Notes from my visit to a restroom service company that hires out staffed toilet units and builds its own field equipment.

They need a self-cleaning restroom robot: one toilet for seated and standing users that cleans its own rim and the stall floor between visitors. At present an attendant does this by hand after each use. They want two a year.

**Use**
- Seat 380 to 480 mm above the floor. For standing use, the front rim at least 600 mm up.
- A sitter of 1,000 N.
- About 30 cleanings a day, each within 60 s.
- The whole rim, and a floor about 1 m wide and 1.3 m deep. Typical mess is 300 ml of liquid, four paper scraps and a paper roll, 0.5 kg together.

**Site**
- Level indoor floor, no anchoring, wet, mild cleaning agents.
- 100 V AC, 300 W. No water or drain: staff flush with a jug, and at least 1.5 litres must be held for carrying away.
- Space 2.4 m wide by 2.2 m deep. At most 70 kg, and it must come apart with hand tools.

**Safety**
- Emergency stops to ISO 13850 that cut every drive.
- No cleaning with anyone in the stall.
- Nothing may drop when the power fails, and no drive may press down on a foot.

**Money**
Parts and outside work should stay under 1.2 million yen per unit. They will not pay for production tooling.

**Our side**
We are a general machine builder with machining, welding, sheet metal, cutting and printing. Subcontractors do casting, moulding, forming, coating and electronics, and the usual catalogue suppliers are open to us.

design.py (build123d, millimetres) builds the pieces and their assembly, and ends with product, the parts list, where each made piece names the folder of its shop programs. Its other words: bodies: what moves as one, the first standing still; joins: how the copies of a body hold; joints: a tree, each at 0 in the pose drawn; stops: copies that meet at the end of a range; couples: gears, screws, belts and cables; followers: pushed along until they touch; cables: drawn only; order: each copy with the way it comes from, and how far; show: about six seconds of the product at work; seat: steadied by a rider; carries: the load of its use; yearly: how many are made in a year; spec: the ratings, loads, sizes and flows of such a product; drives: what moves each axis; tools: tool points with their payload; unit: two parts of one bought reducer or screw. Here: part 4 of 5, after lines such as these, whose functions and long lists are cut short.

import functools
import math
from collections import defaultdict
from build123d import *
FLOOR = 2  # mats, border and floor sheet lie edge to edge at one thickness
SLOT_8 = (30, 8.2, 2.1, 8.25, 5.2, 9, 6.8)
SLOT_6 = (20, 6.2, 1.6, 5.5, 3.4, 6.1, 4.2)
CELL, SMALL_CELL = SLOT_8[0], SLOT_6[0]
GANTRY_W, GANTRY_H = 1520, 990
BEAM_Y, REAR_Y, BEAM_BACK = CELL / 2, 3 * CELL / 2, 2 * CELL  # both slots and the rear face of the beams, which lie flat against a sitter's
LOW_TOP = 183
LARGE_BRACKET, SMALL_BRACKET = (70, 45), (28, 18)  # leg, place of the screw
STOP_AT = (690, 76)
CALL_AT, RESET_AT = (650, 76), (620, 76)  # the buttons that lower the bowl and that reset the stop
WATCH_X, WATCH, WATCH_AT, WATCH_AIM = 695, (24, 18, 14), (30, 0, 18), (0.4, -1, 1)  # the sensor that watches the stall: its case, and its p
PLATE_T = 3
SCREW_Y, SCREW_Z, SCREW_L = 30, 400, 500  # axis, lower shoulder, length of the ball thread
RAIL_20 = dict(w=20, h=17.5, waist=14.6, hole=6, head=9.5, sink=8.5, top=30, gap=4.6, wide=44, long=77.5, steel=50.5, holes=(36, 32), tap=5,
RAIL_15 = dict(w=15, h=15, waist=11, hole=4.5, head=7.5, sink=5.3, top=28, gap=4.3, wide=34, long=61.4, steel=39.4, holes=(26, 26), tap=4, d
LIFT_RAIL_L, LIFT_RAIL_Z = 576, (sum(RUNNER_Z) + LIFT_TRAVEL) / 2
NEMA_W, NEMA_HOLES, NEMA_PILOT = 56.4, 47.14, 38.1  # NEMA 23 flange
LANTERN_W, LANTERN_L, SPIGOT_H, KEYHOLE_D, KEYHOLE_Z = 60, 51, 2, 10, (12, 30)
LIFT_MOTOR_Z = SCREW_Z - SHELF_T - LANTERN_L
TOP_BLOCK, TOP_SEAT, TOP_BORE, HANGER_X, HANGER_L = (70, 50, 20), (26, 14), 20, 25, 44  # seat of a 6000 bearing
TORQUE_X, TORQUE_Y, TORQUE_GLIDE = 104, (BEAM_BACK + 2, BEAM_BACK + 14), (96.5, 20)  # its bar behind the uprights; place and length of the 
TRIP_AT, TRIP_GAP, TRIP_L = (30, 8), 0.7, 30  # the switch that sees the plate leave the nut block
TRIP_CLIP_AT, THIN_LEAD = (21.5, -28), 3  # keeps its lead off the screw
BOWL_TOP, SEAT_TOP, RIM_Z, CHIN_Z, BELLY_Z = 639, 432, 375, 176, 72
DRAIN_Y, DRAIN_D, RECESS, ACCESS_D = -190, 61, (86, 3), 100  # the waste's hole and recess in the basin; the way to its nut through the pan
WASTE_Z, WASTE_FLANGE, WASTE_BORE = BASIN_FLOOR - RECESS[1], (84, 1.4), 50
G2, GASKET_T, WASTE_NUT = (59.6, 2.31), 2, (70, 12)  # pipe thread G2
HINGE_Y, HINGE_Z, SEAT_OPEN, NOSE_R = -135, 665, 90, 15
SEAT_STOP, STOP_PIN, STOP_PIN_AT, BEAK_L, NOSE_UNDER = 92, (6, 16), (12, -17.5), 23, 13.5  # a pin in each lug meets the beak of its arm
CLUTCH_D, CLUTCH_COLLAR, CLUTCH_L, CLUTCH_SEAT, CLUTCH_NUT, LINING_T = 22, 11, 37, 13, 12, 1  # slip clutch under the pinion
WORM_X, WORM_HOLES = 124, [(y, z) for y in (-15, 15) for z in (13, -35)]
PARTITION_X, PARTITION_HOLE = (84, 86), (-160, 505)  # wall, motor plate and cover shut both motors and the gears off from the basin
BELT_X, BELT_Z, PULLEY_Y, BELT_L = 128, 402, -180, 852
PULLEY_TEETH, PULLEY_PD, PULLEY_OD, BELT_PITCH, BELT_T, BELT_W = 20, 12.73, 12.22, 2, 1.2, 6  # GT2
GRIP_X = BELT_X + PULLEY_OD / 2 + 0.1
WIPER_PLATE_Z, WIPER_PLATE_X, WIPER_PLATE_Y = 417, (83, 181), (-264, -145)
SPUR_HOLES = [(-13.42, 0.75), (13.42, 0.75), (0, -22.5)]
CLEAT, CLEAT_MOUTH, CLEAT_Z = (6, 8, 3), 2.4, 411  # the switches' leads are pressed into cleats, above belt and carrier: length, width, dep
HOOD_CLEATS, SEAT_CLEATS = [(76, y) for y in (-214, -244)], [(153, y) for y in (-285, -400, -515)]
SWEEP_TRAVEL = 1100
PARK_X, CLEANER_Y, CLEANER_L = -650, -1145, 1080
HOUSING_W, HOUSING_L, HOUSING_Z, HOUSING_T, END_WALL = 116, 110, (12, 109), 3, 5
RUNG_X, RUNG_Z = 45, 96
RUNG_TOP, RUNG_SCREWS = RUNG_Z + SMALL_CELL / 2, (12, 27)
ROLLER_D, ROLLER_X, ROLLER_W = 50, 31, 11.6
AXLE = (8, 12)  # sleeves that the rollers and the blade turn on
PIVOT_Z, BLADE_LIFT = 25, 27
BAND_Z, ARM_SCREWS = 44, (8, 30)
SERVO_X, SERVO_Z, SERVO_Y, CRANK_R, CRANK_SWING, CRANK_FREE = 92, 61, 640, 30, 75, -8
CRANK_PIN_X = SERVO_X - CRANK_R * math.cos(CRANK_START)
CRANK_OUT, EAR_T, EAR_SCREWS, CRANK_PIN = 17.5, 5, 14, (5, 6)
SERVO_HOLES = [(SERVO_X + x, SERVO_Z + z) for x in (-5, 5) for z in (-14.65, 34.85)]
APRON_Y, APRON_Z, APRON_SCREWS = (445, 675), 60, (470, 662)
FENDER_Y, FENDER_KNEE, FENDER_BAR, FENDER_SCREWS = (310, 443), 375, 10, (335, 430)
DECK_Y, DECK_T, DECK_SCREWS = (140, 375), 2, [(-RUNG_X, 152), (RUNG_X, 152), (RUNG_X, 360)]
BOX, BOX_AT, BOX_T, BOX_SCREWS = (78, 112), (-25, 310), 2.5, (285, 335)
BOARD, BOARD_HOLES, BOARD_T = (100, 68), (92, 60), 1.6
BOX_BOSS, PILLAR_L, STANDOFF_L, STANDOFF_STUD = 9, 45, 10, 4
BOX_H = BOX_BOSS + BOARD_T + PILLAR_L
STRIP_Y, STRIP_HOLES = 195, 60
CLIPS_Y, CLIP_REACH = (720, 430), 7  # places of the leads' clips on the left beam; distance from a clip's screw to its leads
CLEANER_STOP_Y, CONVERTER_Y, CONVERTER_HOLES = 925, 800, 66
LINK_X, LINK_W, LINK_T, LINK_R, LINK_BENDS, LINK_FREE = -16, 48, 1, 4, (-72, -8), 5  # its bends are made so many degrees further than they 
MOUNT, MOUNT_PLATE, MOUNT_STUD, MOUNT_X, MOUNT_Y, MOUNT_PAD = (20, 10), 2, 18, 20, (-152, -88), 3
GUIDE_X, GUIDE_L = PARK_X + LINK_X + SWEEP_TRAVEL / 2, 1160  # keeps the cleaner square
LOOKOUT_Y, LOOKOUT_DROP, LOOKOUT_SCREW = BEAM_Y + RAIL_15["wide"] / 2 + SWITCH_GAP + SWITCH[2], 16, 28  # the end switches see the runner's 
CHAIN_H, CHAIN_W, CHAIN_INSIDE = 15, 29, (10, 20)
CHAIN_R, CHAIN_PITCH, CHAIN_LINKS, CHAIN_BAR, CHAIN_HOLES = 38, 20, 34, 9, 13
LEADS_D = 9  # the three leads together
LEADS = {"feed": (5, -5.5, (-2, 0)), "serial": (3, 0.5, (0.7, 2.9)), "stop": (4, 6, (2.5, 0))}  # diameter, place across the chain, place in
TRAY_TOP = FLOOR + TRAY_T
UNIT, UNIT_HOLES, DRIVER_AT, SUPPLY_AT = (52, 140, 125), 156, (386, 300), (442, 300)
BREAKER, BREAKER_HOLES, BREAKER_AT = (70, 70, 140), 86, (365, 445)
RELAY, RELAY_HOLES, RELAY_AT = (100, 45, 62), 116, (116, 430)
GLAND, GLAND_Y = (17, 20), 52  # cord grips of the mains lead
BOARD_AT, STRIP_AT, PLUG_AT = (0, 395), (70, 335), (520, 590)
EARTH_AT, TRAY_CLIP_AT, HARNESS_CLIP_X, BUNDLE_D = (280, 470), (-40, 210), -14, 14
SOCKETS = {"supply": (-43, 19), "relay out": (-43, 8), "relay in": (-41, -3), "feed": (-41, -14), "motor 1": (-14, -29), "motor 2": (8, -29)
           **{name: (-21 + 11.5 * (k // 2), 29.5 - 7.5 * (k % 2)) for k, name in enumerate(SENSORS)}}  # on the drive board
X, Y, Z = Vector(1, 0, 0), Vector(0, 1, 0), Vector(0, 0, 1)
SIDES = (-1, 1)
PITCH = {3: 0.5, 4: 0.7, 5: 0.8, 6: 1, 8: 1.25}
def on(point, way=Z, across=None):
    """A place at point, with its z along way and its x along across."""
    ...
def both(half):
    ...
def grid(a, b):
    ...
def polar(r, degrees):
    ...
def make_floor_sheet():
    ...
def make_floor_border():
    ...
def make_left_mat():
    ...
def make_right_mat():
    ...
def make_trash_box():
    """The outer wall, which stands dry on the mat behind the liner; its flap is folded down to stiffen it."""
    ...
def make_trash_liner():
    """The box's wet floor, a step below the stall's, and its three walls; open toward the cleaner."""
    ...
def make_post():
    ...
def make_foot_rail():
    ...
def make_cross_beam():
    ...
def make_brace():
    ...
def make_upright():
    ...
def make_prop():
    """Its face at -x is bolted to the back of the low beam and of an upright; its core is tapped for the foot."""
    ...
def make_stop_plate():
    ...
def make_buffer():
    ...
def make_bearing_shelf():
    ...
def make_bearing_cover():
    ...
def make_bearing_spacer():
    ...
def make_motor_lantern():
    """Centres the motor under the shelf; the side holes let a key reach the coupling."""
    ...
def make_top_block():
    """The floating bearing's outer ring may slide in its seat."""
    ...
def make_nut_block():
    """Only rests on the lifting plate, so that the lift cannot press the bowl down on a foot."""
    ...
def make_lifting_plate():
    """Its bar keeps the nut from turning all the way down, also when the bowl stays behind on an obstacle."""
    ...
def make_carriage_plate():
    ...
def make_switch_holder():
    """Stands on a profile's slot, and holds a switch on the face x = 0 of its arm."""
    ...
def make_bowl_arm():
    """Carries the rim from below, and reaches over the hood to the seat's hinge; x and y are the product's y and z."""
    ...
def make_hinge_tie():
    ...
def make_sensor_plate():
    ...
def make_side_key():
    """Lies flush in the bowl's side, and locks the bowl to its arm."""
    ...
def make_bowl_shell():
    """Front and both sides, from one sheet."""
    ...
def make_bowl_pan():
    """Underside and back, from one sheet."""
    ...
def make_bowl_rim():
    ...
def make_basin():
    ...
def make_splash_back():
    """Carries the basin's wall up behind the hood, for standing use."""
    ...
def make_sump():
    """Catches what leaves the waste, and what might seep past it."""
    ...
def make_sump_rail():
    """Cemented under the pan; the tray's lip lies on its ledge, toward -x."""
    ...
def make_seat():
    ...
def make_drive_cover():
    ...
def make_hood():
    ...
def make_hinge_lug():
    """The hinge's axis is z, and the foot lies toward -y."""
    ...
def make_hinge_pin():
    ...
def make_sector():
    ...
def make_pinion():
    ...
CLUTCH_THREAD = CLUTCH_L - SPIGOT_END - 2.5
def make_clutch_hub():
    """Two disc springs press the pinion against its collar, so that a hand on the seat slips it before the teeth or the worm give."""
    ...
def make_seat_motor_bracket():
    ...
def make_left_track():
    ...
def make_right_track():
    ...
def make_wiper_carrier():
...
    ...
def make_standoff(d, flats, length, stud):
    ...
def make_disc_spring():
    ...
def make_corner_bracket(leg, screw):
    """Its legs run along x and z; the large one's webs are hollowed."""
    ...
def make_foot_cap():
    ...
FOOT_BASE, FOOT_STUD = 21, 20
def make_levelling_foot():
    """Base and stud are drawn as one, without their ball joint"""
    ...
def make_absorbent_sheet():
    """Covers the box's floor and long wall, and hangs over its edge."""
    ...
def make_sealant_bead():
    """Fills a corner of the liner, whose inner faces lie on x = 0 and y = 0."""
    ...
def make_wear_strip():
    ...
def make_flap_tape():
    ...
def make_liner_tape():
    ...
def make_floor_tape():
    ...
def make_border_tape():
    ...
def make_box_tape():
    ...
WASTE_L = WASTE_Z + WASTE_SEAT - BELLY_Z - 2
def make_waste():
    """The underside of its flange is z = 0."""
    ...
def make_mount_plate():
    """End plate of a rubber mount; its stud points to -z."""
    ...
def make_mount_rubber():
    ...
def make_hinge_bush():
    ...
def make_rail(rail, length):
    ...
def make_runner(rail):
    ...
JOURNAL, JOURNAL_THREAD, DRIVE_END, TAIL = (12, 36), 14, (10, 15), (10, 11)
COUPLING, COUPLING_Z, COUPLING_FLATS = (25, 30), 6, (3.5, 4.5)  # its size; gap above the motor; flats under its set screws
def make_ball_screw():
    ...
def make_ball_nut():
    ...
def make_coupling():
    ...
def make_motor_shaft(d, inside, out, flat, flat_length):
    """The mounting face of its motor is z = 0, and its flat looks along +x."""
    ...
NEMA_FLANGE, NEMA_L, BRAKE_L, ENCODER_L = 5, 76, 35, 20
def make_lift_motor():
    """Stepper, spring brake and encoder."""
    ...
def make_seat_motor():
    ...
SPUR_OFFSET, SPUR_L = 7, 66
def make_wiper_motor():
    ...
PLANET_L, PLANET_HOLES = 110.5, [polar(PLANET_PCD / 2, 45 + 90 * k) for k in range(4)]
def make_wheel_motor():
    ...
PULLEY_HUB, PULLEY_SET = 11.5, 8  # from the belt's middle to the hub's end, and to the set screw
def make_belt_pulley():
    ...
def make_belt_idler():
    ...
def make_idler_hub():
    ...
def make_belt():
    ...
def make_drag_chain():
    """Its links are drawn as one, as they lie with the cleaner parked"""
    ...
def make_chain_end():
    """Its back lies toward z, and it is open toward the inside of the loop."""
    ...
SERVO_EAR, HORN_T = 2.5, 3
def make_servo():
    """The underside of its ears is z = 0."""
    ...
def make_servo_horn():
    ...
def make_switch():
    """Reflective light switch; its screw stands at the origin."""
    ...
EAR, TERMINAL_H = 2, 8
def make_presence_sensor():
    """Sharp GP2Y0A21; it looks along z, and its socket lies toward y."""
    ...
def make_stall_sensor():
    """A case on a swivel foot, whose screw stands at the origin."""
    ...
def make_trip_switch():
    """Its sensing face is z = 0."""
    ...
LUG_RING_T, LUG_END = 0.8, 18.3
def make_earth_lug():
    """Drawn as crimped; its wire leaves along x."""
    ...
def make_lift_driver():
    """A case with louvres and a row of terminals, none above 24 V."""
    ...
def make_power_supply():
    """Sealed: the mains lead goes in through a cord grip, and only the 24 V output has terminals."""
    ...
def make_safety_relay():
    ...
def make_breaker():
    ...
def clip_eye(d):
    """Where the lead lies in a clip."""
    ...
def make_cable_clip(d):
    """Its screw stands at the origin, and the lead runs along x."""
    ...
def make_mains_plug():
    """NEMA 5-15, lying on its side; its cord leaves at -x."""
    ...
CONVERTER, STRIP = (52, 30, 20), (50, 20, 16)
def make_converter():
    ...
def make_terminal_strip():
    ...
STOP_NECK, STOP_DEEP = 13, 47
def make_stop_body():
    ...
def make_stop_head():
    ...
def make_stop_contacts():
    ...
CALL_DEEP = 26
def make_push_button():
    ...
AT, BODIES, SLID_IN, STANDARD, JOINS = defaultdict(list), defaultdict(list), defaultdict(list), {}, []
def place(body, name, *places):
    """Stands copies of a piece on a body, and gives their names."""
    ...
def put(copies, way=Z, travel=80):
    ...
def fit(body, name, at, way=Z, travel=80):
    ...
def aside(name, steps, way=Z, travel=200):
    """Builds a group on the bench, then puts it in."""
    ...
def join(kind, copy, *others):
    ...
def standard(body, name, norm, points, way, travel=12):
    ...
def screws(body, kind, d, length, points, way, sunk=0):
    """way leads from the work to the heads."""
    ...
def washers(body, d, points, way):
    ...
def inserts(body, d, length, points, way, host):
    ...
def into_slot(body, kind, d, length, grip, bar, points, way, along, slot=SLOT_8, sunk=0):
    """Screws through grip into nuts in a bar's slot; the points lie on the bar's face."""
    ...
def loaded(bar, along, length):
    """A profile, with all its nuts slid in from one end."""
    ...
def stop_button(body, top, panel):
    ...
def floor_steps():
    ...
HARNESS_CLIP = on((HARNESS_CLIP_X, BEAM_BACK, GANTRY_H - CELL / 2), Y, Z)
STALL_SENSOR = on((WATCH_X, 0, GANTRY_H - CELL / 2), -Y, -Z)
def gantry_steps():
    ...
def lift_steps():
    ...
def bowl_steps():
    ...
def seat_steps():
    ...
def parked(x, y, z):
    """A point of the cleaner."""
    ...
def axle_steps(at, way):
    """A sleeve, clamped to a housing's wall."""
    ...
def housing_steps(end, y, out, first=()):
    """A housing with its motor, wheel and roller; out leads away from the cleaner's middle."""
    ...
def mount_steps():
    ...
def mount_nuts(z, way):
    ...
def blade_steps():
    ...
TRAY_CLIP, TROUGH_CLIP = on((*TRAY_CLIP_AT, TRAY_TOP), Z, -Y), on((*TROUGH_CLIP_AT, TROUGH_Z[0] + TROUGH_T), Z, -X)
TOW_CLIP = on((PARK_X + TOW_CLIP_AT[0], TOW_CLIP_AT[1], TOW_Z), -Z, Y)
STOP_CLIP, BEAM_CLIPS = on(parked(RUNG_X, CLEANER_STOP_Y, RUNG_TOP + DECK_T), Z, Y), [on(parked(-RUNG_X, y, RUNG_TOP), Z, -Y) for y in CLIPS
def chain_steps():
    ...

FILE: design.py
def cleaner_steps():
    left, right = place("cleaner", "Cleaner beam", *[on(parked(x, END_WALL, RUNG_Z), Y) for x in both(RUNG_X)])
    deck, ends = RUNG_TOP + DECK_T, [*RUNG_SCREWS, *[CLEANER_L - y for y in RUNG_SCREWS]]
    on_top = lambda length, grip, points: [into_slot("cleaner", "Button", 4, length, grip, bar, here, Z, Y, SLOT_6, BOX_H) for bar, x in ((left, -RUNG_X), (right, RUNG_X))
                                           if (here := [parked(*p, RUNG_TOP) for p in points if p[0] == x])]
    on_thin = lambda grip, points, length=8: [washers("cleaner", 4, [parked(*p, RUNG_TOP + grip) for p in points], Z), *on_top(length, grip + WASHERS[4][2], points)]
    steps = [*housing_steps("Front", 0, -Y), *aside("left beam", loaded(left, Y, CLEANER_L), Y), *aside("right beam", loaded(right, Y, CLEANER_L), Y),
             *aside("rear end", housing_steps("Rear", CLEANER_L, Y, mount_steps()), Y),
             *on_top(8, HOUSING_T, [(RUNG_X, y) for y in ends]),
             into_slot("cleaner", "Button", 4, 8, HOUSING_T, left, [parked(-APRON_X, y, RUNG_Z) for y in ends], -X, Y, SLOT_6),
             fit("cleaner", "Servo bracket", Pos(parked(0, 0, 0)), X), fit("cleaner", "Lead fender", on(parked(APRON_X, 0, 0), X), X),
             into_slot("cleaner", "Button", 4, 8, HOUSING_T, right, [parked(APRON_X, y, RUNG_Z) for y in FENDER_SCREWS + APRON_SCREWS], X, Y, SLOT_6)]
    servo, pin = parked(SERVO_X, SERVO_Y, SERVO_Z), parked(CRANK_PIN_X, SERVO_Y - CRANK_OUT, BAND_Z)
    steps += [put(place("cleaner", "Servo", on(servo, -Y, Z)) + place("blade crank", "Servo horn", on(servo, -Y, (pin - servo + Y * CRANK_OUT).normalized())), -Y, 40),
              screws("cleaner", "Tapping", 2.9, 9.5, [parked(x, SERVO_Y - SERVO_EAR, z) for x, z in SERVO_HOLES], -Y),
              *aside("stop", [fit("cleaner", "Cleaner stop plate", Pos(parked(0, CLEANER_STOP_Y, RUNG_TOP))), *stop_button("cleaner", Pos(parked(0, CLEANER_STOP_Y, deck)), DECK_T)]),
              *on_thin(DECK_T, [(-RUNG_X, CLEANER_STOP_Y)]), fit("cleaner", "Cable clip", STOP_CLIP), *on_thin(DECK_T + EAR, [(RUNG_X, CLEANER_STOP_Y)], 10), *aside("blade", blade_steps(), -Z)]
    for y, inward in ((HOUSING_L, Y), (CLEANER_L - HOUSING_L, -Y)):
        steps += axle_steps(parked(0, y, PIVOT_Z), inward)
    box, posts = parked(*BOX_AT, deck), [parked(BOX_AT[0] + x, BOX_AT[1] + y, deck + BOX_BOSS) for x, y in BOX_POSTS]
    strip = [fit("cleaner", "Deck plate", Pos(parked(0, 0, RUNG_TOP))), fit("cleaner", "Terminal strip", Pos(parked(0, STRIP_Y, deck))),
             screws("cleaner", "Button", 3, 12, [parked(x, STRIP_Y, deck + 2 * EAR) for x in both(STRIP_HOLES / 2)], Z),
             standard("cleaner", "Lock nut M3", "ISO10511 M3", [parked(x, STRIP_Y, RUNG_TOP) for x in both(STRIP_HOLES / 2)], -Z)]
    steps += [fit("blade crank", "Crank pin", on(pin, -Y), -Y, 12), screws("blade crank", "Button", 3, 10, [pin - Y * CRANK_PIN[1]], -Y),
              fit("cleaner", "Converter", on(parked(RUNG_X, CONVERTER_Y, RUNG_TOP), Z, Y)), *on_thin(EAR, [(RUNG_X, CONVERTER_Y + y) for y in both(CONVERTER_HOLES / 2)]),
              fit("cleaner", "Cable clip", BEAM_CLIPS), *on_thin(EAR, [(-RUNG_X, y) for y in CLIPS_Y]), *aside("deck", strip), *on_thin(DECK_T, DECK_SCREWS),
              fit("cleaner", "Driver box", Pos(box)), inserts("cleaner", 3, 6, posts, Z, "Driver box-1"), *on_top(10, DECK_T + BOX_T, [(-RUNG_X, y) for y in BOX_SCREWS]),
              fit("cleaner", "Drive board", on(box + Z * BOX_BOSS, Z, Y)), fit("cleaner", "Pillar", [Pos(p + Z * BOARD_T) for p in posts]),
              fit("cleaner", "Box lid", Pos(box + Z * BOX_H)), screws("cleaner", "Button", 3, 6, [p + Z * (BOX_H - BOX_BOSS + DECK_T) for p in posts], Z)]
    join("glue", "Box tape-1", "Driver box-1", "Deck plate-1")
    return [*aside("cleaner", [*steps, fit("cleaner", "Box tape", Pos(box + X * BOX[0] / 2), (X + Z).normalized(), 30)], -Y, 1300), *mount_nuts(MOUNT_TOP + LINK_T, Z)]


def electrics_steps():
    board = TRAY_TOP + STANDOFF_L
    join("rests", "Electrics tray-1", "Floor border-1")
    return [fit("frame", "Electrics tray", Pos(0, 0, FLOOR)), fit("frame", "Lift driver", on((*DRIVER_AT, TRAY_TOP), Z, -Y)), fit("frame", "Power supply", on((*SUPPLY_AT, TRAY_TOP), Z, -Y)),
            fit("frame", "Breaker", on((*BREAKER_AT, TRAY_TOP), Z, -X)), fit("frame", "Safety relay", on((*RELAY_AT, TRAY_TOP), Z, -Y)), screws("frame", "Button", 4, 6, [(x, y, TRAY_TOP + EAR) for x, y in UNIT_SCREWS], Z),
            fit("frame", "Terminal strip", Pos(*STRIP_AT, TRAY_TOP)), fit("frame", "Standoff", [Pos(x, y, TRAY_TOP) for x, y in TRAY_POSTS]), fit("frame", "Drive board", Pos(*BOARD_AT, board)),
            screws("frame", "Button", 3, 8, [(x, y, TRAY_TOP + 2 * EAR) for x, y in TRAY_STRIP], Z), screws("frame", "Button", 3, 6, [(x, y, board + BOARD_T) for x, y in TRAY_POSTS], Z),
            fit("frame", "Cable clip", TRAY_CLIP), screws("frame", "Button", 4, 6, [(*TRAY_CLIP_AT, TRAY_TOP + EAR)], Z),
            fit("frame", "Earth lug", Pos(*EARTH_AT, TRAY_TOP)), washers("frame", 4, [(*EARTH_AT, TRAY_TOP + LUG_RING_T)], Z),
            screws("frame", "Button", 4, 6, [(*EARTH_AT, TRAY_TOP + LUG_RING_T + WASHERS[4][2])], Z),
            fit("frame", "Mains plug", Pos(*PLUG_AT, FLOOR))]


# Screws and nuts that turn or shake, and have no lock nut, go in with thread locker.
ORDER = [*floor_steps(), *gantry_steps(), *chain_steps(), *lift_steps(), *bowl_steps(), *seat_steps(), *cleaner_steps(), *electrics_steps()]


def copies(name, piece):
    return [at * piece for at in AT[name]]


if __name__ == "__main__":
    assembly = Compound(children=[
        *copies("Floor sheet", make_floor_sheet()),  # Floor sheet
        *copies("Floor border", make_floor_border()),  # Floor border
        *copies("Left mat", make_left_mat()),  # Left mat
        *copies("Right mat", make_right_mat()),  # Right mat
        *copies("Trash liner", make_trash_liner()),  # Trash liner
        *copies("Trash box", make_trash_box()),  # Trash box
        *copies("Sealant bead", make_sealant_bead()),  # Sealant bead
        *copies("Absorbent sheet", make_absorbent_sheet()),  # Absorbent sheet
        *copies("Flap tape", make_flap_tape()),  # Flap tape
        *copies("Floor tape", make_floor_tape()),  # Floor tape
        *copies("Border tape", make_border_tape()),  # Border tape
        *copies("Cross beam", make_cross_beam()),  # Cross beam
        *copies("Foot rail", make_foot_rail()),  # Foot rail
        *copies("Post", make_post()),  # Post
        *copies("Upright", make_upright()),  # Upright
        *copies("Foot cap", make_foot_cap()),  # Foot cap
        *copies("Small bracket", make_corner_bracket(*SMALL_BRACKET)),  # Small bracket
        *copies("Brace", make_brace()),  # Brace
        *copies("Sweep rail", make_rail(RAIL_15, GUIDE_L)),  # Sweep rail
        *copies("Sweep runner", make_runner(RAIL_15)),  # Sweep runner
        *copies("Guide link", make_guide_link()),  # Guide link
        *copies("Tow bracket", make_tow_bracket()),  # Tow bracket
        *copies("Chain trough", make_chain_trough()),  # Chain trough
        *copies("Drag chain", make_drag_chain()),  # Drag chain
        *copies("Chain end", make_chain_end()),  # Chain end
        *copies("Switch holder", make_switch_holder()),  # Switch holder
        *copies("Sweep switch holder", make_sweep_switch_holder()),  # Sweep switch holder
        *copies("Light switch", make_switch()),  # Light switch
        *copies("Prop", make_prop()),  # Prop
        *copies("Levelling foot", make_levelling_foot()),  # Levelling foot
        *copies("Lift rail", make_rail(RAIL_20, LIFT_RAIL_L)),  # Lift rail
        *copies("Lift runner", make_runner(RAIL_20)),  # Lift runner
        *copies("Buffer", make_buffer()),  # Buffer
        *copies("Large bracket", make_corner_bracket(*LARGE_BRACKET)),  # Large bracket
        *copies("Stop plate", make_stop_plate()),  # Stop plate
        *copies("Call button", make_push_button()),  # Call button
        *copies("Call nut", make_nut(16, 18, 3)),  # Call nut
        *copies("Reset button", make_push_button()),  # Reset button
        *copies("Reset nut", make_nut(16, 18, 3)),  # Reset nut
        *copies("Stall sensor", make_stall_sensor()),  # Stall sensor
        *copies("Stop body", make_stop_body()),  # Stop body
        *copies("Stop head", make_stop_head()),  # Stop head
        *copies("Stop nut", ring(22, 29, (0, 6))),  # Stop nut
        *copies("Stop contacts", make_stop_contacts()),  # Stop contacts
        *copies("Harness clip", make_cable_clip(BUNDLE_D)),  # Harness clip
        *copies("Liner tape", make_liner_tape()),  # Liner tape
        *copies("Ball screw", make_ball_screw()),  # Ball screw
        *copies("Ball nut", make_ball_nut()),  # Ball nut
        *copies("Lifting plate", make_lifting_plate()),  # Lifting plate
        *copies("Glide screw", make_set_screw(4, TORQUE_GLIDE[1])),  # Glide screw
        *copies("Nut block", make_nut_block()),  # Nut block
        *copies("Trip switch", make_trip_switch()),  # Trip switch
        *copies("Trip nut", make_nut(8, 13, 4)),  # Trip nut
        *copies("Lead clip", make_cable_clip(THIN_LEAD)),  # Lead clip
        *copies("Circlip", make_circlip()),  # Circlip
        *copies("Bearing shelf", make_bearing_shelf()),  # Bearing shelf
        *copies("Bearing cover", make_bearing_cover()),  # Bearing cover
        *copies("Bearing spacer", make_bearing_spacer()),  # Bearing spacer
        *copies("Coupling", make_coupling()),  # Coupling
        *copies("Motor lantern", make_motor_lantern()),  # Motor lantern
        *copies("Lift motor", make_lift_motor()),  # Lift motor
        *copies("Lift motor shaft", make_motor_shaft(8, 60, 21, COUPLING_FLATS[0], 15)),  # Lift motor shaft
        *copies("Top block", make_top_block()),  # Top block
        *copies("Hanger", ring(6.4, 12, (0, HANGER_L))),  # Hanger
        *copies("Carriage plate", make_carriage_plate()),  # Carriage plate
        *copies("Bowl arm", make_bowl_arm()),  # Bowl arm
        *copies("Hinge tie", make_hinge_tie()),  # Hinge tie
        *copies("Sensor plate", make_sensor_plate()),  # Sensor plate
        *copies("Bowl rim", make_bowl_rim()),  # Bowl rim
        *copies("Basin", make_basin()),  # Basin
        *copies("Waste gasket", ring(DRAIN_D, WASTE_FLANGE[0] - 2, (0, GASKET_T))),  # Waste gasket
        *copies("Waste", make_waste()),  # Waste
        *copies("Waste nut", make_nut(G2[0], *WASTE_NUT)),  # Waste nut
        *copies("Splash back", make_splash_back()),  # Splash back
        *copies("Bowl shell", make_bowl_shell()),  # Bowl shell
        *copies("Bowl pan", make_bowl_pan()),  # Bowl pan
        *copies("Sump", make_sump()),  # Sump
        *copies("Sump rail", make_sump_rail()),  # Sump rail
        *copies("Presence sensor", make_presence_sensor()),  # Presence sensor
        *copies("Side key", make_side_key()),  # Side key
        *copies("Seat motor bracket", make_seat_motor_bracket()),  # Seat motor bracket
        *copies("Seat motor", make_seat_motor()),  # Seat motor
        *copies("Seat motor shaft", make_motor_shaft(8, 31, 22, 3, 18)),  # Seat motor shaft
        *copies("Clutch hub", make_clutch_hub()),  # Clutch hub
        *copies("Clutch lining", ring(CLUTCH_SEAT + 0.2, CLUTCH_D, (0, LINING_T))),  # Clutch lining
        *copies("Pinion", make_pinion()),  # Pinion
        *copies("Disc spring", make_disc_spring()),  # Disc spring
        *copies("Hood", make_hood()),  # Hood
        *copies("Seat", make_seat()),  # Seat
        *copies("Hinge lug", make_hinge_lug()),  # Hinge lug
        *copies("Hinge bush", make_hinge_bush()),  # Hinge bush
        *copies("Stop pin", make_dowel(*STOP_PIN)),  # Stop pin
        *copies("Drive cover", make_drive_cover()),  # Drive cover
        *copies("Wiper motor plate", make_wiper_motor_plate()),  # Wiper motor plate
        *copies("Wiper motor", make_wiper_motor()),  # Wiper motor
        *copies("Wiper motor shaft", make_motor_shaft(6, 15, 21, 2.5, 14)),  # Wiper motor shaft
        *copies("Belt pulley", make_belt_pulley()),  # Belt pulley
        *copies("Wiper carrier", make_wiper_carrier()),  # Wiper carrier
        *copies("Wiper shoe", make_wiper_shoe()),  # Wiper shoe
        *copies("Sponge plate", make_sponge_plate()),  # Sponge plate
        *copies("Rim sponge", make_rim_sponge()),  # Rim sponge
        *copies("Wear strip", make_wear_strip()),  # Wear strip
        *copies("Left track", make_left_track()),  # Left track
        *copies("Right track", make_right_track()),  # Right track
        *copies("Idler hub", make_idler_hub()),  # Idler hub
        *copies("Belt idler", make_belt_idler()),  # Belt idler
        *copies("Belt", make_belt()),  # Belt
        *copies("Hinge pin", make_hinge_pin()),  # Hinge pin
        *copies("Sector", make_sector()),  # Sector
        *copies("Cleaner beam", make_cleaner_beam()),  # Cleaner beam
        *copies("Wheel", make_wheel()),  # Wheel
        *copies("Tyre", make_tyre()),  # Tyre
        *copies("Front housing", make_front_housing()),  # Front housing
        *copies("Wheel motor", make_wheel_motor()),  # Wheel motor
        *copies("Wheel motor shaft", make_motor_shaft(8, 21, 20, 3, 15)),  # Wheel motor shaft
        *copies("Roller", make_roller()),  # Roller
        *copies("Axle sleeve", ring(5.3, AXLE[0], (0, AXLE[1]))),  # Axle sleeve
        *copies("Rear housing", make_rear_housing()),  # Rear housing
        *copies("Mount plate", make_mount_plate()),  # Mount plate
        *copies("Mount rubber", make_mount_rubber()),  # Mount rubber
        *copies("Servo bracket", make_servo_bracket()),  # Servo bracket
        *copies("Lead fender", make_lead_fender()),  # Lead fender
        *copies("Servo", make_servo()),  # Servo
        *copies("Servo horn", make_servo_horn()),  # Servo horn
        *copies("Cleaner stop plate", make_cleaner_stop_plate()),  # Cleaner stop plate
        *copies("Blade bar", make_blade_bar()),  # Blade bar
        *copies("Floor pad", make_floor_pad()),  # Floor pad
        *copies("Blade", make_blade()),  # Blade
        *copies("Blade clamp", make_blade_clamp()),  # Blade clamp
        *copies("Blade weight", make_blade_weight()),  # Blade weight
        *copies("Front blade arm", make_front_blade_arm()),  # Front blade arm
        *copies("Rear blade arm", make_rear_blade_arm()),  # Rear blade arm
        *copies("Blade ear", make_blade_ear()),  # Blade ear
        *copies("Deck plate", make_deck_plate()),  # Deck plate
        *copies("Terminal strip", make_terminal_strip()),  # Terminal strip
        *copies("Crank pin", ring(3.1, CRANK_PIN[0], (0, CRANK_PIN[1]))),  # Crank pin
        *copies("Converter", make_converter()),  # Converter
        *copies("Cable clip", make_cable_clip(LEADS_D)),  # Cable clip
        *copies("Driver box", make_driver_box()),  # Driver box
        *copies("Drive board", make_drive_board()),  # Drive board

        *copies("Pillar", make_standoff(3, 5.5, PILLAR_L, 6)),  # Pillar
        *copies("Box lid", make_box_lid()),  # Box lid
        *copies("Box tape", make_box_tape()),  # Box tape
        *copies("Electrics tray", make_electrics_tray()),  # Electrics tray
        *copies("Lift driver", make_lift_driver()),  # Lift driver
        *copies("Power supply", make_power_supply()),  # Power supply
        *copies("Breaker", make_breaker()),  # Breaker
        *copies("Safety relay", make_safety_relay()),  # Safety relay
        *copies("Standoff", make_standoff(3, 5.5, STANDOFF_L, STANDOFF_STUD)),  # Standoff
        *copies("Earth lug", make_earth_lug()),  # Earth lug
        *copies("Mains plug", make_mains_plug()),  # Mains plug
        *copies("Button screw M3x6", make_button_screw(3, 6)),  # Button screw M3x6
        *copies("Button screw M3x8", make_button_screw(3, 8)),  # Button screw M3x8
        *copies("Button screw M3x10", make_button_screw(3, 10)),  # Button screw M3x10
        *copies("Button screw M3x12", make_button_screw(3, 12)),  # Button screw M3x12
        *copies("Button screw M4x6", make_button_screw(4, 6)),  # Button screw M4x6
        *copies("Button screw M4x8", make_button_screw(4, 8)),  # Button screw M4x8
        *copies("Button screw M4x10", make_button_screw(4, 10)),  # Button screw M4x10
        *copies("Button screw M4x12", make_button_screw(4, 12)),  # Button screw M4x12
        *copies("Button screw M5x16", make_button_screw(5, 16)),  # Button screw M5x16
        *copies("Button screw M5x25", make_button_screw(5, 25)),  # Button screw M5x25
        *copies("Button screw M6x10", make_button_screw(6, 10)),  # Button screw M6x10
        *copies("Cap screw M3x10", make_cap_screw(3, 10)),  # Cap screw M3x10
        *copies("Cap screw M4x8", make_cap_screw(4, 8)),  # Cap screw M4x8
        *copies("Cap screw M4x10", make_cap_screw(4, 10)),  # Cap screw M4x10
        *copies("Cap screw M4x12", make_cap_screw(4, 12)),  # Cap screw M4x12
        *copies("Cap screw M4x16", make_cap_screw(4, 16)),  # Cap screw M4x16
        *copies("Cap screw M4x30", make_cap_screw(4, 30)),  # Cap screw M4x30
        *copies("Cap screw M5x12", make_cap_screw(5, 12)),  # Cap screw M5x12
        *copies("Cap screw M5x14", make_cap_screw(5, 14)),  # Cap screw M5x14
        *copies("Cap screw M5x16", make_cap_screw(5, 16)),  # Cap screw M5x16
        *copies("Cap screw M5x20", make_cap_screw(5, 20)),  # Cap screw M5x20
        *copies("Cap screw M5x65", make_cap_screw(5, 65)),  # Cap screw M5x65
        *copies("Cap screw M6x12", make_cap_screw(6, 12)),  # Cap screw M6x12
        *copies("Cap screw M6x14", make_cap_screw(6, 14)),  # Cap screw M6x14
        *copies("Cap screw M6x20", make_cap_screw(6, 20)),  # Cap screw M6x20
        *copies("Cap screw M6x30", make_cap_screw(6, 30)),  # Cap screw M6x30
        *copies("Cap screw M6x35", make_cap_screw(6, 35)),  # Cap screw M6x35
        *copies("Cap screw M6x70", make_cap_screw(6, 70)),  # Cap screw M6x70
        *copies("Countersunk screw M3x8", make_countersunk_screw(3, 8)),  # Countersunk screw M3x8
        *copies("Countersunk screw M3x10", make_countersunk_screw(3, 10)),  # Countersunk screw M3x10
        *copies("Inner ring 6000", make_inner_ring(6000)),  # Inner ring 6000
        *copies("Inner ring 6001", make_inner_ring(6001)),  # Inner ring 6001
        *copies("Insert M3x6", make_insert(3, 6)),  # Insert M3x6
        *copies("Insert M4x6", make_insert(4, 6)),  # Insert M4x6
        *copies("Insert M5x8", make_insert(5, 8)),  # Insert M5x8
        *copies("Lock nut M3", make_nut(3, 5.5, 2.4, 1.6)),  # Lock nut M3
        *copies("Lock nut M4", make_nut(4, 7, 3.2, 1.8)),  # Lock nut M4
        *copies("Lock nut M5", make_nut(5, 8, 4.7, 1.5)),  # Lock nut M5
        *copies("Lock nut M6", make_nut(6, 10, 5.2, 1.8)),  # Lock nut M6
        *copies("Lock nut M12", make_nut(12, 18, 6)),  # Lock nut M12
        *copies("Nut M4", make_nut(4, 7, 3.2)),  # Nut M4
        *copies("Nut M8", make_nut(8, 13, 6.8)),  # Nut M8
        *copies("Outer ring 6000", make_outer_ring(6000)),  # Outer ring 6000
        *copies("Outer ring 6001", make_outer_ring(6001)),  # Outer ring 6001
        *copies("Set screw M3x5", make_set_screw(3, 5)),  # Set screw M3x5
        *copies("Set screw M4x6", make_set_screw(4, 6)),  # Set screw M4x6
        *copies("Set screw M4x8", make_set_screw(4, 8)),  # Set screw M4x8
        *copies("Set screw M5x8", make_set_screw(5, 8)),  # Set screw M5x8
        *copies("Slot 6 nut M4", make_hammer_nut(SMALL_CELL, 4)),  # Slot 6 nut M4
        *copies("Slot 8 nut M4", make_hammer_nut(CELL, 4)),  # Slot 8 nut M4
        *copies("Slot 8 nut M5", make_hammer_nut(CELL, 5)),  # Slot 8 nut M5
        *copies("Slot 8 nut M6", make_hammer_nut(CELL, 6)),  # Slot 8 nut M6
        *copies("Tapping screw 2.9x9.5", make_tapping_screw(2.9, 9.5)),  # Tapping screw 2.9x9.5
        *copies("Tapping screw 2.9x13", make_tapping_screw(2.9, 13)),  # Tapping screw 2.9x13
        *copies("Tapping screw 3.9x13", make_tapping_screw(3.9, 13)),  # Tapping screw 3.9x13
        *copies("Washer M3", make_washer(3)),  # Washer M3
        *copies("Washer M4", make_washer(4)),  # Washer M4
        *copies("Washer M5", make_washer(5)),  # Washer M5
        *copies("Washer M6", make_washer(6)),  # Washer M6
    ])


# ======== Product
def made(material, finish, *names):
    return {name: {"folder": name.lower().replace(" ", "_"), "material": material, "finish": finish} for name in names}


def bought(what, material, finish, grams, *threads, **words):
    return {"bought": what, "material": material, "finish": finish, "grams": grams, **({"threads": list(threads)} if threads else {}), **words}


def thread(d, start, way, length, male=False, pitch=None):
    return {"male": male, "d": d, "pitch": pitch or PITCH[d], "from": list(Vector(start)), "to": list(Vector(start) + way * length)}


def slot_nut(slot, d, grams):
    _, _, thick, _, neck = HAMMERS[slot[0]]
    return {f"Slot {slot[1]:.0f} nut M{d}": bought(f"T-slot nut with sprung ball for profile {slot[0]}, slot {slot[1]:.0f}, M{d}, steel", "mild steel", "zinc steel", grams, thread(d, (0, 0, neck), -Z, thick + neck))}


def runner_threads(rail):
    return [thread(rail["tap"], (x, y, rail["top"]), -Z, rail["deep"]) for x, y in grid(*rail["holes"])]


BALL_SCREW = "ball screw and nut 16 x 4, thread 500 long, 9.5 kN"
LIFT_MOTOR = "NEMA 23 stepper motor 56 x 76, 1.9 N m, 2.8 A, with 24 V spring brake 2 N m and encoder"
SEAT_MOTOR = "worm gear motor with encoder, 58 x 40, shaft 8 x 22, 24 V, 20 rpm, 2.5 N m, 1 A"
WIPER_MOTOR = "spur gear motor with encoder, 37 x 66, 24 V, 160 rpm, 0.25 N m, 0.5 A"
WHEEL_MOTOR = "planetary gear motor with encoder, 36 x 110, 24 V, 60 rpm, 3 N m, 1.5 A"
SERVO = "hobby servo standard 60 g, digital, 6 V, 2 N m, with 30 mm arm"
IDLER = "ball-bearing idler pulley GT2, 20 teeth, 6 mm belt, bore 5"
STOP = "emergency stop switch for a 22 mm hole, latching 40 mm mushroom, 2 NC, 3 A"
CALL = "stainless push switch for a 16 mm hole, momentary, 3 A"
RESET = "blue anodised push switch for a 16 mm hole, momentary, 3 A"
TRIP = "inductive proximity switch M8 x 30, 5 V, NPN, normally open, senses 1.5 mm"
WASTE = "sink waste G2 without grid, bore 50, flange 84, with back nut"
RUBBER_MOUNT = "rubber buffer mount 20 x 10 M6, two studs 18 mm, chloroprene"
DRAG_CHAIN = f"drag chain {CHAIN_INSIDE[0]} x {CHAIN_INSIDE[1]} inside, R{CHAIN_R}, {CHAIN_LINKS} links of {CHAIN_PITCH} that snap open, with both end brackets"
PIECES = {
    **made("aluminium 6063-T6", "aluminium", "Post", "Foot rail", "Cross beam", "Upright", "Prop", "Brace", "Side key", "Cleaner beam", "Blade bar", "Left track", "Right track"),
    **made("aluminium 6061-T6", "aluminium", "Bearing shelf", "Motor lantern", "Top block", "Nut block", "Carriage plate", "Bowl arm", "Hinge lug", "Wheel"),
    **made("aluminium 6061-T6", "white paint", "Hinge tie"),
    **made("aluminium 5052-H32", "aluminium", "Stop plate", "Bearing cover", "Wiper motor plate", "Sponge plate", "Sensor plate", "Blade clamp", "Deck plate", "Cleaner stop plate", "Box lid", "Chain trough", "Tow bracket"),
    **made("stainless steel 303", "stainless steel", "Hinge pin", "Bearing spacer", "Clutch hub"),
    **made("steel C45", "zinc steel", "Sector", "Pinion"),
    **made("mild steel S235", "zinc steel", "Lifting plate"),
    **made("structural steel S355", "zinc steel", "Seat motor bracket"),
    **made("stainless steel 304", "stainless steel", "Blade weight"),
    **made("stainless spring steel 301", "stainless steel", "Guide link"),
    **made("ABS", "white paint", "Bowl shell", "Bowl pan", "Bowl rim"),
    **made("ABS", "#5b7c92 plastic", "Basin"),
    **made("ABS", "white plastic", "Floor border", "Sump", "Sump rail", "Drive cover"),
    **made("aluminium 5052-H32", "white paint", "Electrics tray"),
    **made("PA12", "white paint", "Seat", "Hood", "Splash back"),
    **made("PA12", "white plastic", "Wiper carrier", "Wiper shoe"),
    **made("PETG", "#77736e plastic", "Front housing", "Rear housing", "Servo bracket", "Lead fender", "Blade ear"),
    **made("PETG", "#8f1d1d plastic", "Front blade arm", "Rear blade arm"),
    **made("PETG", "black plastic", "Switch holder", "Sweep switch holder", "Driver box"),
    **made("acetal (POM)", "black plastic", "Roller"),
    **made("PVC", "#bfc3c1 plastic", "Floor sheet"),
    **made("rubber EPDM", "black rubber", "Left mat", "Right mat", "Tyre", "Blade", "Buffer"),
    **made("foam", "#d8d8d0 foam", "Rim sponge", "Floor pad"),
    **made("card", "#8a6a42 card", "Trash box"),
    **made("PET", "#e4dcdc plastic", "Trash liner"),
    **made("FR4", "green", "Drive board"),
    **STANDARD, **slot_nut(SLOT_8, 4, 3.2), **slot_nut(SLOT_8, 5, 3.2), **slot_nut(SLOT_8, 6, 3.2), **slot_nut(SLOT_6, 4, 1.2),
    "Large bracket": bought("die-cast corner bracket 70 x 70 for profile 30", "aluminium A380", "aluminium", 60),
    "Small bracket": bought("die-cast corner bracket 28 x 28 for profile 30", "aluminium A380", "aluminium", 18),
    "Foot cap": bought("end cap for profile 30 x 60", "PA6", "black plastic", 6),
    "Levelling foot": bought("swivel levelling foot, stud M8 x 20, base 40, 21 high, for 200 kg", "mild steel", "zinc steel", 28, thread(8, (0, 0, FOOT_BASE), Z, FOOT_STUD, male=True)),
    "Absorbent sheet": bought("disposable absorbent sheet with gelling polymer on a film backing, cut to 345 x 1211, swells to take 1 l", "fabric", "#e4dcdc fabric", 65),
    "Sealant bead": bought("polyurethane sealant, 9 ml", "polyurethane", "white rubber", 10),
    "Wear strip": bought("PTFE wear strip 6 x 2, 74 long", "PTFE", "white plastic", 1.9),
    "Clutch lining": bought("friction washer 22 x 13.2 x 1, organic lining", "phenolic laminate", "#5a4632 plastic", 0.4),
    "Disc spring": bought("disc spring DIN 2093 A, 25 x 12.2 x 1.5, 2930 N", "spring steel", "blackened spring steel", 4.4),
    "Axle sleeve": bought("stainless spacer sleeve M5 x 12, outside 8", "stainless steel 304", "stainless steel", 2.7),
    "Hanger": bought("aluminium round spacer M6 x 44, plain, outside 12", "aluminium 6061", "aluminium", 9),
    "Flap tape": bought("cloth tape 24 mm", "fabric", "#7f9a62 fabric", 7),
    "Liner tape": bought("masking tape 24 mm, 35 long", "paper", "#27409a paper", 0.2),
    "Floor tape": bought("masking tape 24 mm, 100 long", "paper", "#27409a paper", 0.5),
    "Border tape": bought("masking tape 24 mm, 100 long, pale", "paper", "#9aa3cf paper", 0.5),
    "Box tape": bought("cloth tape 48 mm, 48 long", "fabric", "#8fbfa8 fabric", 0.5),
    "Waste": bought(WASTE, "PP", "white plastic", 33, thread(G2[0], (0, 0, 0), -Z, WASTE_L, male=True, pitch=G2[1])),
    "Waste nut": bought(WASTE, "PP", "white plastic", 16, thread(G2[0], (0, 0, 0), Z, WASTE_NUT[1], pitch=G2[1])),
    "Waste gasket": bought("flat gasket 61 x 82 x 2, EPDM", "rubber EPDM", "black rubber", 5),
    "Mount plate": bought(RUBBER_MOUNT, "mild steel", "zinc steel", 8.5, thread(6, (0, 0, 0), -Z, MOUNT_STUD, male=True)),
    "Mount rubber": bought(RUBBER_MOUNT, "rubber CR", "black rubber", 2.5),
    "Hinge bush": bought("polymer flange bush, bore 12, outside 14, 9 long", "PA6", "dark grey plastic", 0.8),
    "Circlip": bought("shaft circlip DIN 471 10 x 1, groove 9.6 x 1.1", "spring steel", "blackened spring steel", 0.4, flexible=True),
    "Glide screw": bought(f"nylon set screw M4 x {TORQUE_GLIDE[1]}, flat point", "PA6", "white plastic", 0.25, thread(4, (0, 0, 0), -Z, TORQUE_GLIDE[1], male=True)),
    "Stop pin": {"bought": "ISO2338 6x16", "material": "stainless steel 303", "finish": "stainless steel"},
    "Pillar": bought("male-female hexagon standoff M3 x 45 + 6, brass", "brass", "nickel", 10, thread(3, (0, 0, 0), -Z, 6, male=True), thread(3, (0, 0, PILLAR_L), -Z, 6)),
    "Standoff": bought("male-female hexagon standoff M3 x 10 + 4, brass", "brass", "brass", 2, thread(3, (0, 0, 0), -Z, STANDOFF_STUD, male=True), thread(3, (0, 0, STANDOFF_L), -Z, 6)),
    "Crank pin": bought("steel spacer sleeve M3 x 6, outside 5", "mild steel", "zinc steel", 0.6),
    "Lift rail": bought("profile rail 20, 576 long", "bearing steel", "steel", 1270),
    "Lift runner": bought("ball carriage for profile rail 20, standard, 17.8 kN", "bearing steel", "steel", 300, *runner_threads(RAIL_20)),
    "Sweep rail": bought("profile rail 15, 1160 long", "bearing steel", "steel", 1680),
    "Sweep runner": bought("ball carriage for profile rail 15, standard, 11.4 kN", "bearing steel", "steel", 180, *runner_threads(RAIL_15)),
    "Ball screw": bought(BALL_SCREW, "bearing steel", "blackened steel", 780, thread(JOURNAL[0], (0, 0, -JOURNAL[1]), Z, JOURNAL_THREAD, male=True, pitch=1)),
    "Ball nut": bought(BALL_SCREW, "bearing steel", "steel", 190),
    "Coupling": bought("jaw coupling 25 x 30, bores 8 and 10, 5 N m", "aluminium 7075", "aluminium", 30, *[thread(4, (0, COUPLING[0] / 2, z - COUPLING_Z), -Y, 7.5) for z in KEYHOLE_Z]),
    "Lift motor": bought(LIFT_MOTOR, "steel", "black paint", 1500),
    "Lift motor shaft": bought(LIFT_MOTOR, "steel", "steel", 30),
    "Seat motor": bought(SEAT_MOTOR, "zinc", "zinc steel", 390, *[thread(4, (z, y, 0), -Z, 6) for y, z in WORM_HOLES]),
    "Seat motor shaft": bought(SEAT_MOTOR, "steel", "steel", 20),
    "Wiper motor": bought(WIPER_MOTOR, "steel", "zinc steel", 165, *[thread(3, p, -Z, 3.5) for p in SPUR_HOLES]),
    "Wiper motor shaft": bought(WIPER_MOTOR, "steel", "steel", 7),
    "Wheel motor": bought(WHEEL_MOTOR, "steel", "zinc steel", 405, *[thread(3, p, -Z, 6) for p in PLANET_HOLES]),
    "Wheel motor shaft": bought(WHEEL_MOTOR, "steel", "steel", 15),
    "Servo": bought(SERVO, "ABS", "black plastic", 55),
    "Servo horn": bought(SERVO, "aluminium 6061", "aluminium", 5, thread(3, (CRANK_R, 0, CRANK_OUT), -Z, HORN_T)),
    "Belt pulley": bought("timing pulley GT2, 20 teeth, 6 mm belt, bore 6", "aluminium 6061", "aluminium", 6, thread(3, (3, 0, PULLEY_SET), X, 5)),
    "Belt idler": bought(IDLER, "aluminium 6061", "aluminium", 3),
    "Idler hub": bought(IDLER, "bearing steel", "steel", 2),
    "Belt": bought(f"timing belt round-tooth 2 mm, 6 wide, endless, {BELT_L} long, {BELT_L // BELT_PITCH} teeth", "rubber", "black rubber", 6, flexible=True),
    "Light switch": bought("sealed reflective light switch 5 to 24 V, NPN, senses 1 to 5 mm, IP67", "PC", "black plastic", 4),
    "Presence sensor": bought("infrared distance sensor GP2Y0A21, 5 V, 0.1 to 0.8 m", "ABS", "black plastic", 3.6),
    "Stall sensor": bought("thermopile occupancy sensor, field 90 x 90 degrees, 3 m, 5 V, NPN, in a case on a swivel foot", "ABS", "light grey plastic", 12),
    "Trip switch": bought(TRIP, "brass", "nickel", 9, thread(8, (0, 0, 0), Z, TRIP_L, male=True, pitch=1)),
    "Trip nut": bought(TRIP, "brass", "nickel", 1.3, thread(8, (0, 0, 0), Z, 3, pitch=1)),
    "Earth lug": bought("insulated ring terminal M4, crimped on 2 mm2", "copper", "tin", 0.8),
    "Harness clip": bought("nylon loop clamp for a 14 mm bundle, M4", "PA6", "black plastic", 2),
    "Lead clip": bought("nylon loop clamp for a 3 mm cable, M4", "PA6", "black plastic", 0.5),
    "Lift driver": bought("closed-loop stepper driver 24 V 5 A, step, direction and enable, with ready and brake outputs", "aluminium", "black paint", 600),
    "Power supply": bought("sealed power supply IP65, 100 V AC to 24 V 12.5 A 300 W, mains terminals inside, behind a cord grip", "aluminium", "black paint", 1000),
    "Breaker": bought("earth-leakage breaker 100 V 10 A 15 mA, in a steel box with cord grips and earth stud", "steel", "zinc steel", 550),
    "Safety relay": bought("safety relay 24 V, two channels, monitored reset, three force-guided outputs of 6 A, finger-safe plug-in terminals", "PC", "black plastic", 260),
    "Mains plug": bought("moulded mains plug NEMA 5-15, 125 V 15 A, on its cord", "PVC", "black plastic", 25),
    "Cable clip": bought(f"nylon loop clamp for a {LEADS_D} mm bundle, M4", "PA6", "black plastic", 1),
    "Drag chain": bought(DRAG_CHAIN, "PA6-GF30", "black plastic", 135),
    "Chain end": bought(DRAG_CHAIN, "PA6-GF30", "black plastic", 4.5),
    "Converter": bought("step-down converter 24 V to 6 V 3 A, potted", "aluminium", "dark grey paint", 45),
    "Terminal strip": bought("barrier terminal block with ears, 6 poles, 300 V, 20 A", "PA6", "white plastic", 22),
    "Stop body": bought(STOP, "PA6", "black plastic", 14, thread(22, (0, 0, -STOP_NECK), Z, STOP_NECK, male=True, pitch=1.5)),
    "Stop head": bought(STOP, "PA6", "red plastic", 14),
    "Stop nut": bought(STOP, "PA6", "grey plastic", 4, thread(22, (0, 0, 0), Z, 6, pitch=1.5)),
    "Stop contacts": bought(STOP, "PA6", "light grey plastic", 28),
    "Call button": bought(CALL, "stainless steel 304", "stainless steel", 16, thread(16, (0, 0, 0), -Z, 15, male=True, pitch=1)),
    "Call nut": bought(CALL, "brass", "nickel", 2.4, thread(16, (0, 0, 0), Z, 3, pitch=1)),
    "Reset button": bought(RESET, "aluminium 6061", "#27409a paint", 10, thread(16, (0, 0, 0), -Z, 15, male=True, pitch=1)),
    "Reset nut": bought(RESET, "brass", "nickel", 2.4, thread(16, (0, 0, 0), Z, 3, pitch=1)),
}

PIECES["Clutch hub"]["threads"] = [thread(CLUTCH_NUT, (0, 0, CLUTCH_L), -Z, CLUTCH_THREAD, male=True, pitch=1)]


def hinge(name, on_body, at, axis, **words):
    return {"name": name, "type": "hinge", "on": on_body, "moves": name, "at": list(Vector(at)), "axis": list(axis), **words}


def slide(name, on_body, moves, at, axis, travel, **words):
    return {"name": name, "type": "slide", "on": on_body, "moves": moves, "at": list(Vector(at)), "axis": list(axis), "range": [0, travel], **words}


def swept(way):
    """The cleaner at a place of its travel; its idle rollers turn with it."""
    return {"sweep": way, **{f"{end} roller": math.degrees(2 * way / ROLLER_D) for end in ("front", "rear")}}


def cable(d, colour, *runs):
    """Each run is a body, and the points that the cable passes on it."""
    bodies, points = zip(*[(run[0], Vector(p)) for run in runs for p in run[1:]])
    legs = [(b - a).normalized() for a, b in zip(points, points[1:])]
    ways = [(a + b).normalized() for a, b in zip(legs[:1] + legs, legs + legs[-1:])]
    return {"d": d, "finish": f"{colour} rubber", "through": [[body, list(p), list(way)] for body, p, way in zip(bodies, points, ways)]}


def rising(point, height):
    return [Vector(point), Vector(point) + Z * height]


def socket(name, height=45):
    """Where a lead leaves a socket of the rear board."""
    return rising((BOARD_AT[0] + SOCKETS[name][0], BOARD_AT[1] + SOCKETS[name][1], TRAY_TOP + STANDOFF_L + BOARD_T + 2), height)


def box_socket(name):
    return rising(parked(BOX_AT[0] - SOCKETS[name][1], BOX_AT[1] + SOCKETS[name][0], RUNG_TOP + DECK_T + BOX_BOSS + BOARD_T + 2), 12)


def window(end, x):
    """The way out through an end of the cleaner's box."""
    return [parked(BOX_AT[0] + x, BOX_AT[1] + end * (BOX[1] / 2 + y), RUNG_TOP + DECK_T + 33) for y in (-4, 8)]


def terminal(at, y, height=40):
    return rising((at[0], at[1] + y, TRAY_TOP + UNIT[2] + TERMINAL_H), height)


def pole(k, y, height=35):
    return rising((STRIP_AT[0] + 8 * k + 4, STRIP_AT[1] + y, TRAY_TOP + STRIP[2]), height)


def relay_pole(side, y, height=35):
    return rising((RELAY_AT[0] + side * (RELAY[1] / 2 - 8), RELAY_AT[1] + y, TRAY_TOP + RELAY[2] + TERMINAL_H), height)


def through_clip(clip, d, *places):
    return [(clip * Pos(clip_eye(d) + X * x)).position for x in places]


def through_cleats(along, *places):
    return [Vector(x, y, CLEAT_Z) + along * s for x, y in places for s in both(CLEAT[0])]


def behind_upright(x, name, k):
    """From the rear board up behind the lift, through place k of the harness clip, and over the top beam."""
    clipped = [p + Vector(*polar(4.8, 40 * k)) for p in through_clip(HARNESS_CLIP, BUNDLE_D, -25, -6, 6)]
    return [*socket(name, 70), (x, 200, 150), (x, 110, 330), (x, 95, 520), (x * 0.6, 92, 860), *clipped, (x * 0.15, BEAM_BACK - 2, GANTRY_H + 12), (x * 0.4, 8, GANTRY_H + 12)]


def bundled(name, points, side):
    """One of the cleaner's leads along the middle line of their bundle; the chain's bend turns the bundle over."""
    (across, up), points = LEADS[name][2], [Vector(p) for p in points]
    ways = [b - a for a, b in zip(points[:1] + points, points[1:] + points[-1:])]
    return [p + Z.cross(way).normalized() * across * side + Z * up for p, way in zip(points, ways)]


def chained(name, start, end):
    """A lead from the electrics through the drag chain to the cleaner."""
    d, lane, _ = LEADS[name]
    inside = [(CHAIN_AT * along_chain(s)).position + Y * lane for s in IN_CHAIN]
    return cable(d, "black", ("frame", *start, *bundled(name, TO_CHAIN, -1), *inside[:-1]), ("cleaner", inside[-1], *bundled(name, FROM_CHAIN, 1), *end))


def down_post(x, end):
    """Down behind the right post, and across to a socket or terminal."""
    return [(x, 75, 560), (x + 30, 80, 330), (x + 35, 85, 170), (x - 5, 115, 85), (x - 70, 130, 30), (x - 160, 140, 12), (300, 175, 14), (170, 290, 45), (125, 345, 115), *end[::-1]]


LIFT_SOCKET_Y, LIFT_SOCKET_Z = SCREW_Y + NEMA_W / 2, LIFT_MOTOR_Z - NEMA_L
TO_CHAIN = [(-32, 325, 72), (-29, 275, 32), *through_clip(TRAY_CLIP, LEADS_D, -20, -6, 6), (-28.5, 185, 16), (-28.5, 135, 34), (-29, 75, 30), (-39, 49, 25), *through_clip(TROUGH_CLIP, LEADS_D, -6, 6)]
IN_CHAIN = [CHAIN_PITCH * k for k in (CHAIN_LINKS + 1, CHAIN_LINKS, 30, 20, 10, *range(7, -1, -1), -0.5)]
FROM_CHAIN = [(PARK_X + 19, 32, 100.5), *through_clip(TOW_CLIP, LEADS_D, 6, -6), parked(35, 1112, 109), parked(44, 1075, 117), parked(44, 985, 117), *through_clip(STOP_CLIP, LEADS_D, 6, -6)]
TO_BOX = [parked(28, 885, 117), parked(0, 822, 118), *[p for clip in BEAM_CLIPS for p in through_clip(clip, LEADS_D, -25, -6, 6)], parked(-36, 400, 126), *window(1, -14)[::-1]]
INTO_HOOD = lambda x, y=0: ("seat", (x, HINGE_Y + y, BOWL_TOP + 12), (x, HINGE_Y + y, BOWL_TOP - 15))
PAST_PARTITION = lambda y: [(x, PARTITION_HOLE[0] + y, PARTITION_HOLE[1]) for x in (PARTITION_X[0] - 8, PARTITION_X[1] + 5)]
UNDER_STOP, UNDER_CALL = GANTRY_H + PLATE_T - STOP_DEEP, GANTRY_H + PLATE_T - CALL_DEEP
# Rails: 100 V AC, 3.5 A, from the plug through the earth-leakage breaker to the supply, in sheathed cord and cord grips all the way; both cases and the tray are earthed.
#   24 V, 12.5 A, from the supply through the terminal block to the rear board and its 10 A fuse, and on to the safety relay.
#   The relay's outputs, 6 A each: 1, the lift driver, 5 A; 2, the rear board's motor rail (seat and wiper 1.2 A each, cleaner 3.4 A); 3, the brake alone, 0.3 A.
#   The cleaner's board has a fuse of its own, and a link in place of a relay. 5 V, 1 A, is made on each board; 6 V, 3 A, by the servo's converter.
# Stop: both contacts of the gantry's button (red leads) lie in series with those of the cleaner's (four cores) in the relay's two channels.
#   Either button cuts every drive and closes the brake. The relay comes in again only by the reset button, and not with a welded contact.
#   The controller reads the motor rail, drops its move when that goes, and homes anew after a reset and a call.
# Lift: motor (9 mm cable) and encoder (6 mm) on the lift driver; step, direction and enable come from the rear board, and ready goes back.
#   The brake lies in series with output 3 and the driver's own brake output, so it also closes when the driver trips, and the motor cannot feed it.
# Seat and wiper: one six-core lead each, for motor and encoder, from the rear board's H-bridges, over the top beam and in at the hinge.
# Wheels: one six-core lead each from the H-bridges of the cleaner's board, which also pulses the servo.
# Eight light switches, the trip switch, both person sensors and the call button have a three-pin socket and an input each on the rear board; the cleaner's leaves these free.
#   Nothing cleans or lifts while the presence sensor sees a sitter, save for the way back up from an obstacle, and nothing cleans while the stall sensor sees anybody.
#   The trip switch conducts while it sees the lifting plate. When it opens on the way down, the lift stops and goes back up; a broken lead does the same as an obstacle.
# No lead trails from the cleaner over the floor, where the blade or a foot would catch it
# The cleaner's feed (switched 24 V, 2 x 0.75 mm2, 12 A), serial line and stop lead are PUR chain cables. They lie side by side in the drag chain, and are clamped at both its ends.
#   The serial line is crossed, and has an open-drain buffer at each end, so it feeds nothing into the cleaner's board while the relay is out.
CABLES = [
    cable(7, "black", ("frame", (PLUG_AT[0] - 20, PLUG_AT[1], 14), (440, PLUG_AT[1], 12), (375, 560, 20), *[(BREAKER_AT[0], BREAKER_AT[1] + BREAKER[1] / 2 + GLAND[1] + y, TRAY_TOP + 30) for y in (15, 0)])),
    cable(6, "black", ("frame", *rising((*BREAKER_AT, TRAY_TOP + BREAKER[2] + GLAND[1]), 20), (405, 400, 210), *rising((SUPPLY_AT[0], SUPPLY_AT[1] + GLAND_Y, TRAY_TOP + UNIT[2] + GLAND[1]), 25)[::-1])),
    cable(5, "white", ("frame", *terminal(SUPPLY_AT, -45), (400, 215, 195), (300, 230, 110), (160, 290, 70), *pole(2, -4)[::-1])),
    cable(5, "red", ("frame", *pole(-3, 4), (10, 375, 90), *socket("supply")[::-1])),
    cable(5, "red", ("frame", *socket("relay out", 60), (25, 415, 128), *relay_pole(-1, 15)[::-1])),
    cable(5, "white", ("frame", *socket("relay in", 60), (25, 398, 125), *relay_pole(-1, -15)[::-1])),
    cable(6, "white", ("frame", *relay_pole(1, 30), (170, 425, 145), (260, 370, 165), (350, 345, 205), *terminal(DRIVER_AT, 45)[::-1])),
    cable(4, "black", ("frame", *socket("step"), (90, 358, 95), (190, 355, 115), (330, 325, 200), *terminal(DRIVER_AT, 20)[::-1])),
    cable(9, "grey", ("frame", *terminal(DRIVER_AT, -10, 45), (345, 295, 228), (285, 290, 165), (235, 240, 55), (200, 130, 25), (110, 125, 30), (25, 150, 130), (0, 115, LIFT_SOCKET_Z),
                      (0, LIFT_SOCKET_Y + 8, LIFT_SOCKET_Z + 8))),
    cable(6, "grey", ("frame", *terminal(DRIVER_AT, -35), (345, 265, 212), (290, 260, 150), (225, 225, 25), (150, 228, 14), (95, 185, 14), (140, 145, 48), (60, 120, 110), (15, 90, LIFT_SOCKET_Z - 48),
                      (0, LIFT_SOCKET_Y, LIFT_SOCKET_Z - 45))),
    cable(4, "grey", ("frame", *terminal(DRIVER_AT, 5), (340, 310, 212), (270, 305, 140), (120, 240, 90), (10, 190, 160), (-15, 130, LIFT_SOCKET_Z - 10), (-7, LIFT_SOCKET_Y + 8, LIFT_SOCKET_Z + 8))),
    cable(4, "red", ("frame", *rising((STOP_AT[0] - 13, STOP_AT[1], UNDER_STOP), -30), (670, 76, 800), (684, 74, 680), *down_post(730, relay_pole(1, -35)))),
    cable(4, "red", ("frame", *rising((STOP_AT[0] + 13, STOP_AT[1], UNDER_STOP), -30), (688, 76, 785), (694, 74, 675), *down_post(737, relay_pole(1, -20)))),
    cable(3, "black", ("frame", *rising((*CALL_AT, UNDER_CALL), -25), (700, 95, 900), (742, 70, 800), *down_post(744, socket("call", 85)))),
    cable(3, "black", ("frame", *rising((*RESET_AT, UNDER_CALL), -25), (695, 99, 895), (746, 70, 800), *down_post(748, relay_pole(1, -5)))),
    cable(3, "black", ("frame", *rising((STALL_SENSOR * Pos(WATCH_AT)).position - Z * 9, -25), (720, -6, 865), (724, 50, 820), (738, 70, 770), *down_post(740, socket("stall", 85)))),
    *[cable(3, colour, ("frame", *behind_upright(70 * side, f"lift up {n}", k), (36 * side, -14, 975), (58 * side, -12, 900), (60 * side, -8, 835), (57 * side, BEAM_Y - 6, 826)))
      for n, side, k, colour in ((1, -1, 4, "black"), (2, 1, 0, "#8f1d1d"))],
    cable(3, "black", ("frame", *socket("lift down", 60), (55, 330, 120), (62, 220, 190), (60, 100, 410), (56, 52, 440), (56, 36, 485), (56, BEAM_Y + 6, 493))),
    *[cable(3, "black", ("frame", *socket(name, 50), (side * 40, 300, 95), (GUIDE_X + side * 300, 170, 60), (x + 25, 105, 118), (x + 26, 55, 135), (x + 20, 41, 136), (x + 8.5, 38.5, LOW_TOP - CELL - LOOKOUT_DROP)))
      for side, name in zip(SIDES, ("sweep in", "sweep out")) for x in [GUIDE_X + side * SWEEP_TRAVEL / 2]],
    cable(4, "dark grey", ("frame", *behind_upright(-30, "motor 1", 7), (-8, -35, 985)), ("bowl", (-2, -125, 760), (2.5, HINGE_Y, 690)), INTO_HOOD(2.5),
          ("seat", (25, -148, 550), (55, -157, 510), *PAST_PARTITION(2.5), (101, -148, 494), (WORM_X - 17, HINGE_Y - 2, 497), (WORM_X - 16.5, HINGE_Y, 509.7))),
    cable(4, "dark grey", ("frame", *behind_upright(-42, "motor 2", 5), (-16, -35, 985)), ("bowl", (-8, -125, 760), (-2.5, HINGE_Y, 690)), INTO_HOOD(-2.5),
          ("seat", (20, -156, 550), (55, -163, 510), *PAST_PARTITION(-2.5), (120, -171, 503), (BELT_X, PULLEY_Y + SPUR_OFFSET, WIPER_PLATE_Z + PLATE_T + SPUR_L))),
    cable(3, "dark grey", ("frame", *behind_upright(-18, "wiper in", 6), (0, -35, 985)), ("bowl", (3, -130, 760), (0, HINGE_Y - 4, 690)), INTO_HOOD(0, -4),
          ("seat", (20, -178, 520), (42, -203, 430), (58, -213, 413), *through_cleats(X, HOOD_CLEATS[0]), (GRIP_X - 6, -215, 413))),
    cable(3, "dark grey", ("frame", *behind_upright(-6, "wiper out", 8), (6, -35, 985)), ("bowl", (6, -120, 760), (0, HINGE_Y + 4, 690)), INTO_HOOD(0, 4),
          ("seat", (15, -172, 520), (36, -215, 420), (55, -241, 412), *through_cleats(X, HOOD_CLEATS[1]), (130, -246, CLEAT_Z), (150, -260, CLEAT_Z),
           *through_cleats(-Y, *SEAT_CLEATS), (147, -543, 412), (GRIP_X + 6, -547, 413))),
